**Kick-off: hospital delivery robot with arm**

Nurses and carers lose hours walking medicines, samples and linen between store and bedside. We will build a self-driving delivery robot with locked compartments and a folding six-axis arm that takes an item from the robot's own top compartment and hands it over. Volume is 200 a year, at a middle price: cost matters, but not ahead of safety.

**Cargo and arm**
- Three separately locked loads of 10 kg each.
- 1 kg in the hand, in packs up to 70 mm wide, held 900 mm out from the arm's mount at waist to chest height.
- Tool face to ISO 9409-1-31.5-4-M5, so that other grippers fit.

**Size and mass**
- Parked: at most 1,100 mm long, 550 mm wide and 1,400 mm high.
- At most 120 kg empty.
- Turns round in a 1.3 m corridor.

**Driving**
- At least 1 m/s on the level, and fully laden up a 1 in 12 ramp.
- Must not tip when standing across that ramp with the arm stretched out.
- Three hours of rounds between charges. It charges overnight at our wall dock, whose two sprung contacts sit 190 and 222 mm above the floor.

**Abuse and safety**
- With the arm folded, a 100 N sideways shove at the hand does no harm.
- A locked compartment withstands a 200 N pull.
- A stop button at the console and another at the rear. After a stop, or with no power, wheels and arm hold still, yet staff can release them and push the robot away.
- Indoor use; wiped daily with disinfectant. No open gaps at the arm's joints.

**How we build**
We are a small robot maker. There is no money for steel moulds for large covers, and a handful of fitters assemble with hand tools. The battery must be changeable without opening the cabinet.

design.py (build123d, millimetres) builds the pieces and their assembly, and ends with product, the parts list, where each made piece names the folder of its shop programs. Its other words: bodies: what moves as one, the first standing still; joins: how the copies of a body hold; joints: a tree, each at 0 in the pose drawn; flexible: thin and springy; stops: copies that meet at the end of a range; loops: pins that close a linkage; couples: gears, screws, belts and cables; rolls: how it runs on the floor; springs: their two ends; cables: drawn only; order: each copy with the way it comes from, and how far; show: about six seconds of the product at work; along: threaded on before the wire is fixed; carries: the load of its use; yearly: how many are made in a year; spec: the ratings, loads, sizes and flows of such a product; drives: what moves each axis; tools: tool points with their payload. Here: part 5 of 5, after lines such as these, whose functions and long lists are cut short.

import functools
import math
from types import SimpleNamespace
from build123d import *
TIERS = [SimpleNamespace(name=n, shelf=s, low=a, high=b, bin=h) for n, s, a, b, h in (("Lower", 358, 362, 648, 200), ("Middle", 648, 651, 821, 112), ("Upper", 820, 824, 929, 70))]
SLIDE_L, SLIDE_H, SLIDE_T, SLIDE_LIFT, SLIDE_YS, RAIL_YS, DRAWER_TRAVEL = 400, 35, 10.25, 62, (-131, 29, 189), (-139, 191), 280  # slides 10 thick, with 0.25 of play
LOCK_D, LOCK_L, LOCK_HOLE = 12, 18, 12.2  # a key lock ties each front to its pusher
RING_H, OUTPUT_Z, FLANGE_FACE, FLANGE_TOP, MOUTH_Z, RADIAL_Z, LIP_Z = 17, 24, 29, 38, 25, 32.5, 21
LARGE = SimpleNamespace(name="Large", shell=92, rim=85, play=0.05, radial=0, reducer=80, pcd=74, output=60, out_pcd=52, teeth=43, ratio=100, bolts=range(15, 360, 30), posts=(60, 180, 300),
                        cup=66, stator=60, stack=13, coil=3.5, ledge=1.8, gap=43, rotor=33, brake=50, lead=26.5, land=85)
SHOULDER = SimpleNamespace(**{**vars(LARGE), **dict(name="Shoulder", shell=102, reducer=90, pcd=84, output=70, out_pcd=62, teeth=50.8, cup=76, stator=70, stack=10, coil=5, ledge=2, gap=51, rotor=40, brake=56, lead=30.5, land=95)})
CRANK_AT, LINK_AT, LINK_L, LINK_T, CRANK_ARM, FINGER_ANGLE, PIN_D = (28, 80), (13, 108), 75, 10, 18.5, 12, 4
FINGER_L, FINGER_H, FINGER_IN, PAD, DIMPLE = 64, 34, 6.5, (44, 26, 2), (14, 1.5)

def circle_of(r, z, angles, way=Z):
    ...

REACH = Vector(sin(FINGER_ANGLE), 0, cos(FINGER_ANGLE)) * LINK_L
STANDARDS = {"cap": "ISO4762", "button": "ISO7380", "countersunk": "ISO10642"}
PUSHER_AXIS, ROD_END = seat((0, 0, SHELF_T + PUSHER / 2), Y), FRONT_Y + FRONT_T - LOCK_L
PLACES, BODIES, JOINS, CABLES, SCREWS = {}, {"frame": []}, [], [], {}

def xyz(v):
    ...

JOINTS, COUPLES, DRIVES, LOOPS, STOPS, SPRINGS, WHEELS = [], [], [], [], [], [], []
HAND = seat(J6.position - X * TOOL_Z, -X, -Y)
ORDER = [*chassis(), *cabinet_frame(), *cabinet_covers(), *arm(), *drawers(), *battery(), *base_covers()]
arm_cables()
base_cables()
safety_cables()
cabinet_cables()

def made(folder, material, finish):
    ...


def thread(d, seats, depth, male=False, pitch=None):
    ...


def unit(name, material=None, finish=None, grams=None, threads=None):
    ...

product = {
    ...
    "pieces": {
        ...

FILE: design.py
        "Crank": made("crank", "aluminium 6061-T6", "#44464c anodised aluminium"),
        "Tool ring": made("tool_ring", "aluminium 6061-T6", "black anodised aluminium"),
        "Upper hand shell": made("upper_hand_shell", "PA12", "white paint"),
        "Tool dowel": unit("ISO2338 5x12"),
        "Palm": made("palm", "aluminium 6061-T6", "aluminium"),
        "Hand camera": unit("stereo camera module 27 x 13 x 20 with its own processor, 24 V 2 W, CAN", "plastic", "black plastic", 14),
        "Lower hand shell": made("lower_hand_shell", "PA12", "white paint"),
        "Column": made("column", "aluminium 6061-T6", "white paint"),
        "Shoulder": made("shoulder", "aluminium A356", "white paint"),
        "Gland": unit("GLAND M12", finish="white plastic"),
        "Large heat block": made("large_heat_block", "aluminium 6061-T6", "aluminium"),
        "Shoulder heat block": made("shoulder_heat_block", "aluminium 6061-T6", "aluminium"),
        "Heat pad": unit("self-adhesive thermal gap pad 1.5 mm, 6 W/mK, cut to 14 x 7.3", "silicone", "grey rubber", 0.4),
        "Large rotor shaft": made("large_rotor_shaft", "aluminium 7075-T6", "aluminium"),
        "Large motor cup": made("large_motor_cup", "aluminium 6061-T6", "aluminium"),
        "Large front plate": made("large_front_plate", "aluminium 6061-T6", "aluminium"),
        "Large rotor": unit("frameless torque motor 60 x 13, bore 33, 24 V 95 W, 0.6 N m, 0.115 N m per A", "steel ring with neodymium magnets", "nickel", 65),
        "Large stator": unit("frameless torque motor 60 x 13, bore 33, 24 V 95 W, 0.6 N m, 0.115 N m per A", "laminated silicon steel", "steel", 88),
        "Large windings": unit("frameless torque motor 60 x 13, bore 33, 24 V 95 W, 0.6 N m, 0.115 N m per A", "copper, potted", "copper", 56),
        "Large reducer case": unit("strain wave reducer, hat unit 17 with crossed roller bearing, 100 to 1, 51 N m average, 70 peak", "alloy steel", "grey steel", 310),
        "Large reducer output": unit("strain wave reducer, hat unit 17 with crossed roller bearing, 100 to 1, 51 N m average, 70 peak", "bearing steel", "bright steel", 270, thread(3, circle_of(LARGE.out_pcd / 2, OUTPUT_Z, LARGE.bolts), 7)),
        "Large wave generator": unit("strain wave reducer, hat unit 17 with crossed roller bearing, 100 to 1, 51 N m average, 70 peak", "bearing steel", "bright steel", 50),
        "Base flange": made("base_flange", "aluminium 6061-T6", "aluminium"),
        "Base ring": made("base_ring", "ABS", "#c4c4cc plastic"),
        "Column foot": made("column_foot", "aluminium 6061-T6", "aluminium"),
        "Shoulder rotor shaft": made("shoulder_rotor_shaft", "aluminium 7075-T6", "aluminium"),
        "Shoulder motor cup": made("shoulder_motor_cup", "aluminium 6061-T6", "aluminium"),
        "Shoulder front plate": made("shoulder_front_plate", "aluminium 6061-T6", "aluminium"),
        "Shoulder rotor": unit("frameless torque motor 70 x 10, bore 40, 24 V 120 W, 0.75 N m, 0.13 N m per A", "steel ring with neodymium magnets", "nickel", 72),
        "Shoulder stator": unit("frameless torque motor 70 x 10, bore 40, 24 V 120 W, 0.75 N m, 0.13 N m per A", "laminated silicon steel", "steel", 89),
        "Shoulder windings": unit("frameless torque motor 70 x 10, bore 40, 24 V 120 W, 0.75 N m, 0.13 N m per A", "copper, potted", "copper", 103),
        "Shoulder brake": unit("thin spring-applied brake 1 N m, 24 V 6 W, bore 14, 56 x 12", "steel", "black paint", 140),
        "Shoulder brake disc": unit("thin spring-applied brake 1 N m, 24 V 6 W, bore 14, 56 x 12", "steel and friction lining", "grey steel", 10),
        "Shoulder reducer case": unit("strain wave reducer, hat unit 20 with crossed roller bearing, 100 to 1, 64 N m average, 107 peak", "alloy steel", "grey steel", 400),
        "Shoulder reducer output": unit("strain wave reducer, hat unit 20 with crossed roller bearing, 100 to 1, 64 N m average, 107 peak", "bearing steel", "bright steel", 340, thread(3, circle_of(SHOULDER.out_pcd / 2, OUTPUT_Z, SHOULDER.bolts), 7)),
        "Shoulder wave generator": unit("strain wave reducer, hat unit 20 with crossed roller bearing, 100 to 1, 64 N m average, 107 peak", "bearing steel", "bright steel", 70),
        "Shoulder flange": made("shoulder_flange", "aluminium 6061-T6", "aluminium"),
        "Shoulder ring": made("shoulder_ring", "ABS", "#c4c4cc plastic"),
        "Shoulder cap": made("shoulder_cap", "PA12", "white paint"),
        "Large flange": made("large_flange", "aluminium 6061-T6", "aluminium"),
        "Large ring": made("large_ring", "ABS", "#c4c4cc plastic"),
        "Upper arm": made("upper_arm", "aluminium A356", "white paint"),
        "Upper arm plate": made("upper_arm_plate", "aluminium 5052-H32", "white paint"),
        "Upper arm cover": made("upper_arm_cover", "PA12", "white paint"),
        "Shelf": made("shelf", "aluminium 5052-H32", "black anodised aluminium"),
        "Pusher case": unit("rod actuator 24 V 1 A, 60 N, 60 mm/s, stroke 280, self-locking, with driver and end switches", "aluminium", "aluminium", 330),
        "Pusher rod": unit("rod actuator 24 V 1 A, 60 N, 60 mm/s, stroke 280, self-locking, with driver and end switches", "stainless steel", "stainless steel", 110, thread(4, [PUSHER_AXIS * Pos(0, 0, ROD_END)], 10)),
        "Clinch nut": unit("CLINCH M4"),
        "Lower bin": made("lower_bin", "aluminium 5052-H32", "aluminium"),
        "Lower front": made("lower_front", "aluminium 5052-H32", "#8e8e94 paint"),
        "Drawer rail": unit("side-mounted drawer slide 35 x 10 x 400, travel 280, 20 kg", "zinc steel", "zinc steel", 129),
        "Stud": unit("STUD M4x8"),
        "Drawer lock": unit("tubular key screw lock M12 x 18, spindle M4; the key stays in while it is open, and is the pull", "zinc", "nickel", 16, thread(LOCK_D, [Pos(0, 0, -0.5)], 16, True, 1) + thread(4, [Pos(0, 0, -LOCK_L)], 8, True)),
        "Drawer lock nut": unit("panel nut M12 x 1", "brass", "nickel", 1.5, thread(LOCK_D, [Pos(0, 0, 3)], 3, False, 1)),
        "Middle bin": made("middle_bin", "aluminium 5052-H32", "aluminium"),
        "Middle front": made("middle_front", "aluminium 5052-H32", "#8e8e94 paint"),
        "Upper bin": made("upper_bin", "aluminium 5052-H32", "aluminium"),
        "Upper front": made("upper_front", "aluminium 5052-H32", "#8e8e94 paint"),
        **{name: unit(f"{STANDARDS[kind]} M{m}x{length}", finish="blackened steel" if "Black" in name else None) for name, (kind, m, length) in SCREWS.items()},
    },
    "bodies": BODIES,
    "joins": JOINS,
    "joints": JOINTS,
    "stops": STOPS,
    "loops": LOOPS,
    "couples": COUPLES,
    "springs": SPRINGS,
    "drives": DRIVES,
    "rolls": {"along": [-1, 0, 0], "wheels": WHEELS},
    "tools": [{"on": "Palm-1", "at": xyz((HAND * Pos(0, 0, LINK_AT[1] + REACH.Z + FINGER_L - PAD[0] / 2)).position), "payload_kg": 1}],
    "carries": [{"on": [f"{tier.name} bin-1"], "newtons": 100} for tier in TIERS],
    # Supply: battery, 25.6 V -> power board (main fuse 40 A); the charging strips feed it through a fuse and two diodes, 8 A, also when the robot is off, and are dead when undocked.
    #   The board lies behind the rear shell, which comes off from outside; pulling the "battery" plug there makes the robot dead, but for the release of its brakes.
    # Standby rail, fuse 3 A, no load of its own: "buttons" -> on switch, and through the contactors' break contacts the two release buttons.
    #   "reserve": the logic rail charges the reserve battery, which joins ahead of the break contacts through a diode and feeds the release buttons when the main one is flat or unplugged;
    #   a second diode keeps its current from the rest of the rail.
    # Logic rail, behind the main relay, whose coil hangs on the on switch and the battery's low-charge contact. Off, nothing draws current and both contactors are open;
    #   at 10 % charge the robot switches itself off, so that the brakes can still be released and it can be pushed to its dock.
    #   "aux" 7.5 A -> converter, 12 V 10 A -> fan, radio and navigation computer; from this the scanner, depth camera, floor sensors,
    #   sonars, dock sensor, light tapes and the arm controller; from that the display, speaker and card readers.
    #   "safety" 5 A -> safety controller -> both contactors' coils, the precharge relay and the run line.
    # Drive rail, 25.6 V, behind two contactors in series, whose mirror contacts are read before each start. The start button closes the first and the precharge relay,
    #   and the second 0.3 s later, when the rail has charged through 22 ohm. A stop opens all three.
    #   "wheels" 16 A, 25 A peak, fuse 25 A -> wheel driver -> one hybrid cable to each hub motor (phases, encoder, brake)
    #   "arm" 21 A with every axis at its rating, fuse 25 A -> foot socket -> bus from drive board to drive board -> each joint's motor, brake and two encoder heads; last the grip motor and hand camera
    #   "drawers" 1 A, fuse 3 A -> one cable to each rod actuator, which has its own driver and end switches
    #   "chopper": from 31 V it burns 440 W of what the motors give back; the laden robot holds 100 J. The bridges bear 40 V.
    # Run line, 25.6 V 2.2 A, in the "wheels" and "arm" cables: it feeds all eight brake coils, and holds the wheel driver's safe torque off and each bridge's off pin.
    #   Without it no motor has torque and every brake closes, whatever the rail's voltage and whatever the controllers say.
    # The safety controller drops the run line and the contactors when either channel of either stop button opens, or a computer's heartbeat on CAN fails.
    #   It drops the run line alone for the scanner's field, a floor sensor or a switch pad behind the skirt. The field follows the speed, up to 1.2 m, and the floor sensors
    #   look 1 m ahead of the castors; from 1.2 m/s the laden robot stops in 0.65 m, or 1 m down a ramp of 1 in 12. It reverses only onto its dock, at 0.1 m/s.
    # CAN runs from the arm controller past the navigation computer and the wheel driver to the power board, and from there to the safety controller, the battery, the arm and the drawers.
    # Only while a contactor is open, two buttons lift the brakes for as long as they are held: the one at the rear the wheels', the one on the roof the arm's.
    #   That one also shorts the dead rail through 0.47 ohm and the precharge relay's break contact, so that the arm sinks at about 20 degrees a second and can be led by hand.
    # The controller opens one drawer at a time, keeps the hand within 600 of the column while one is open, and drives only with the arm stowed and the drawers shut.
    "cables": CABLES,
    "order": ORDER,
    "show": [
        {"move": {"roll": 500, "shoulder": -57, "elbow": -110}, "seconds": 1.4},
        {"move": {"base": 90, "elbow": -235, "wrist pitch": -80, "upper drawer": DRAWER_TRAVEL, "grip": -1800}, "seconds": 1.5},
        {"move": {"elbow": -260, "wrist pitch": -67, "wrist roll": 90}, "seconds": 0.7},
        {"move": {"grip": 900}, "seconds": 0.6},
        {"move": {"shoulder": -82, "elbow": -262, "wrist pitch": -70}, "seconds": 0.6},
        {"move": {"base": 170, "shoulder": -50, "elbow": -240, "forearm roll": 90, "wrist pitch": 15, "wrist roll": 0, "upper drawer": 0}, "seconds": 1.4},
    ],
    "spec": {"grams": 95000, "volts": 25.6, "size": [996, 494, 1272], "mates": [["Tool ring-1", "PCD 31.5"]],
             "loads": [{"on": "Palm-1", "newtons": 100, "way": [0, 1, 0]}, {"on": "Upper front-1", "newtons": 200, "way": [0, 1, 0]}]},  # a shove at the hand, a pull at a locked drawer
}
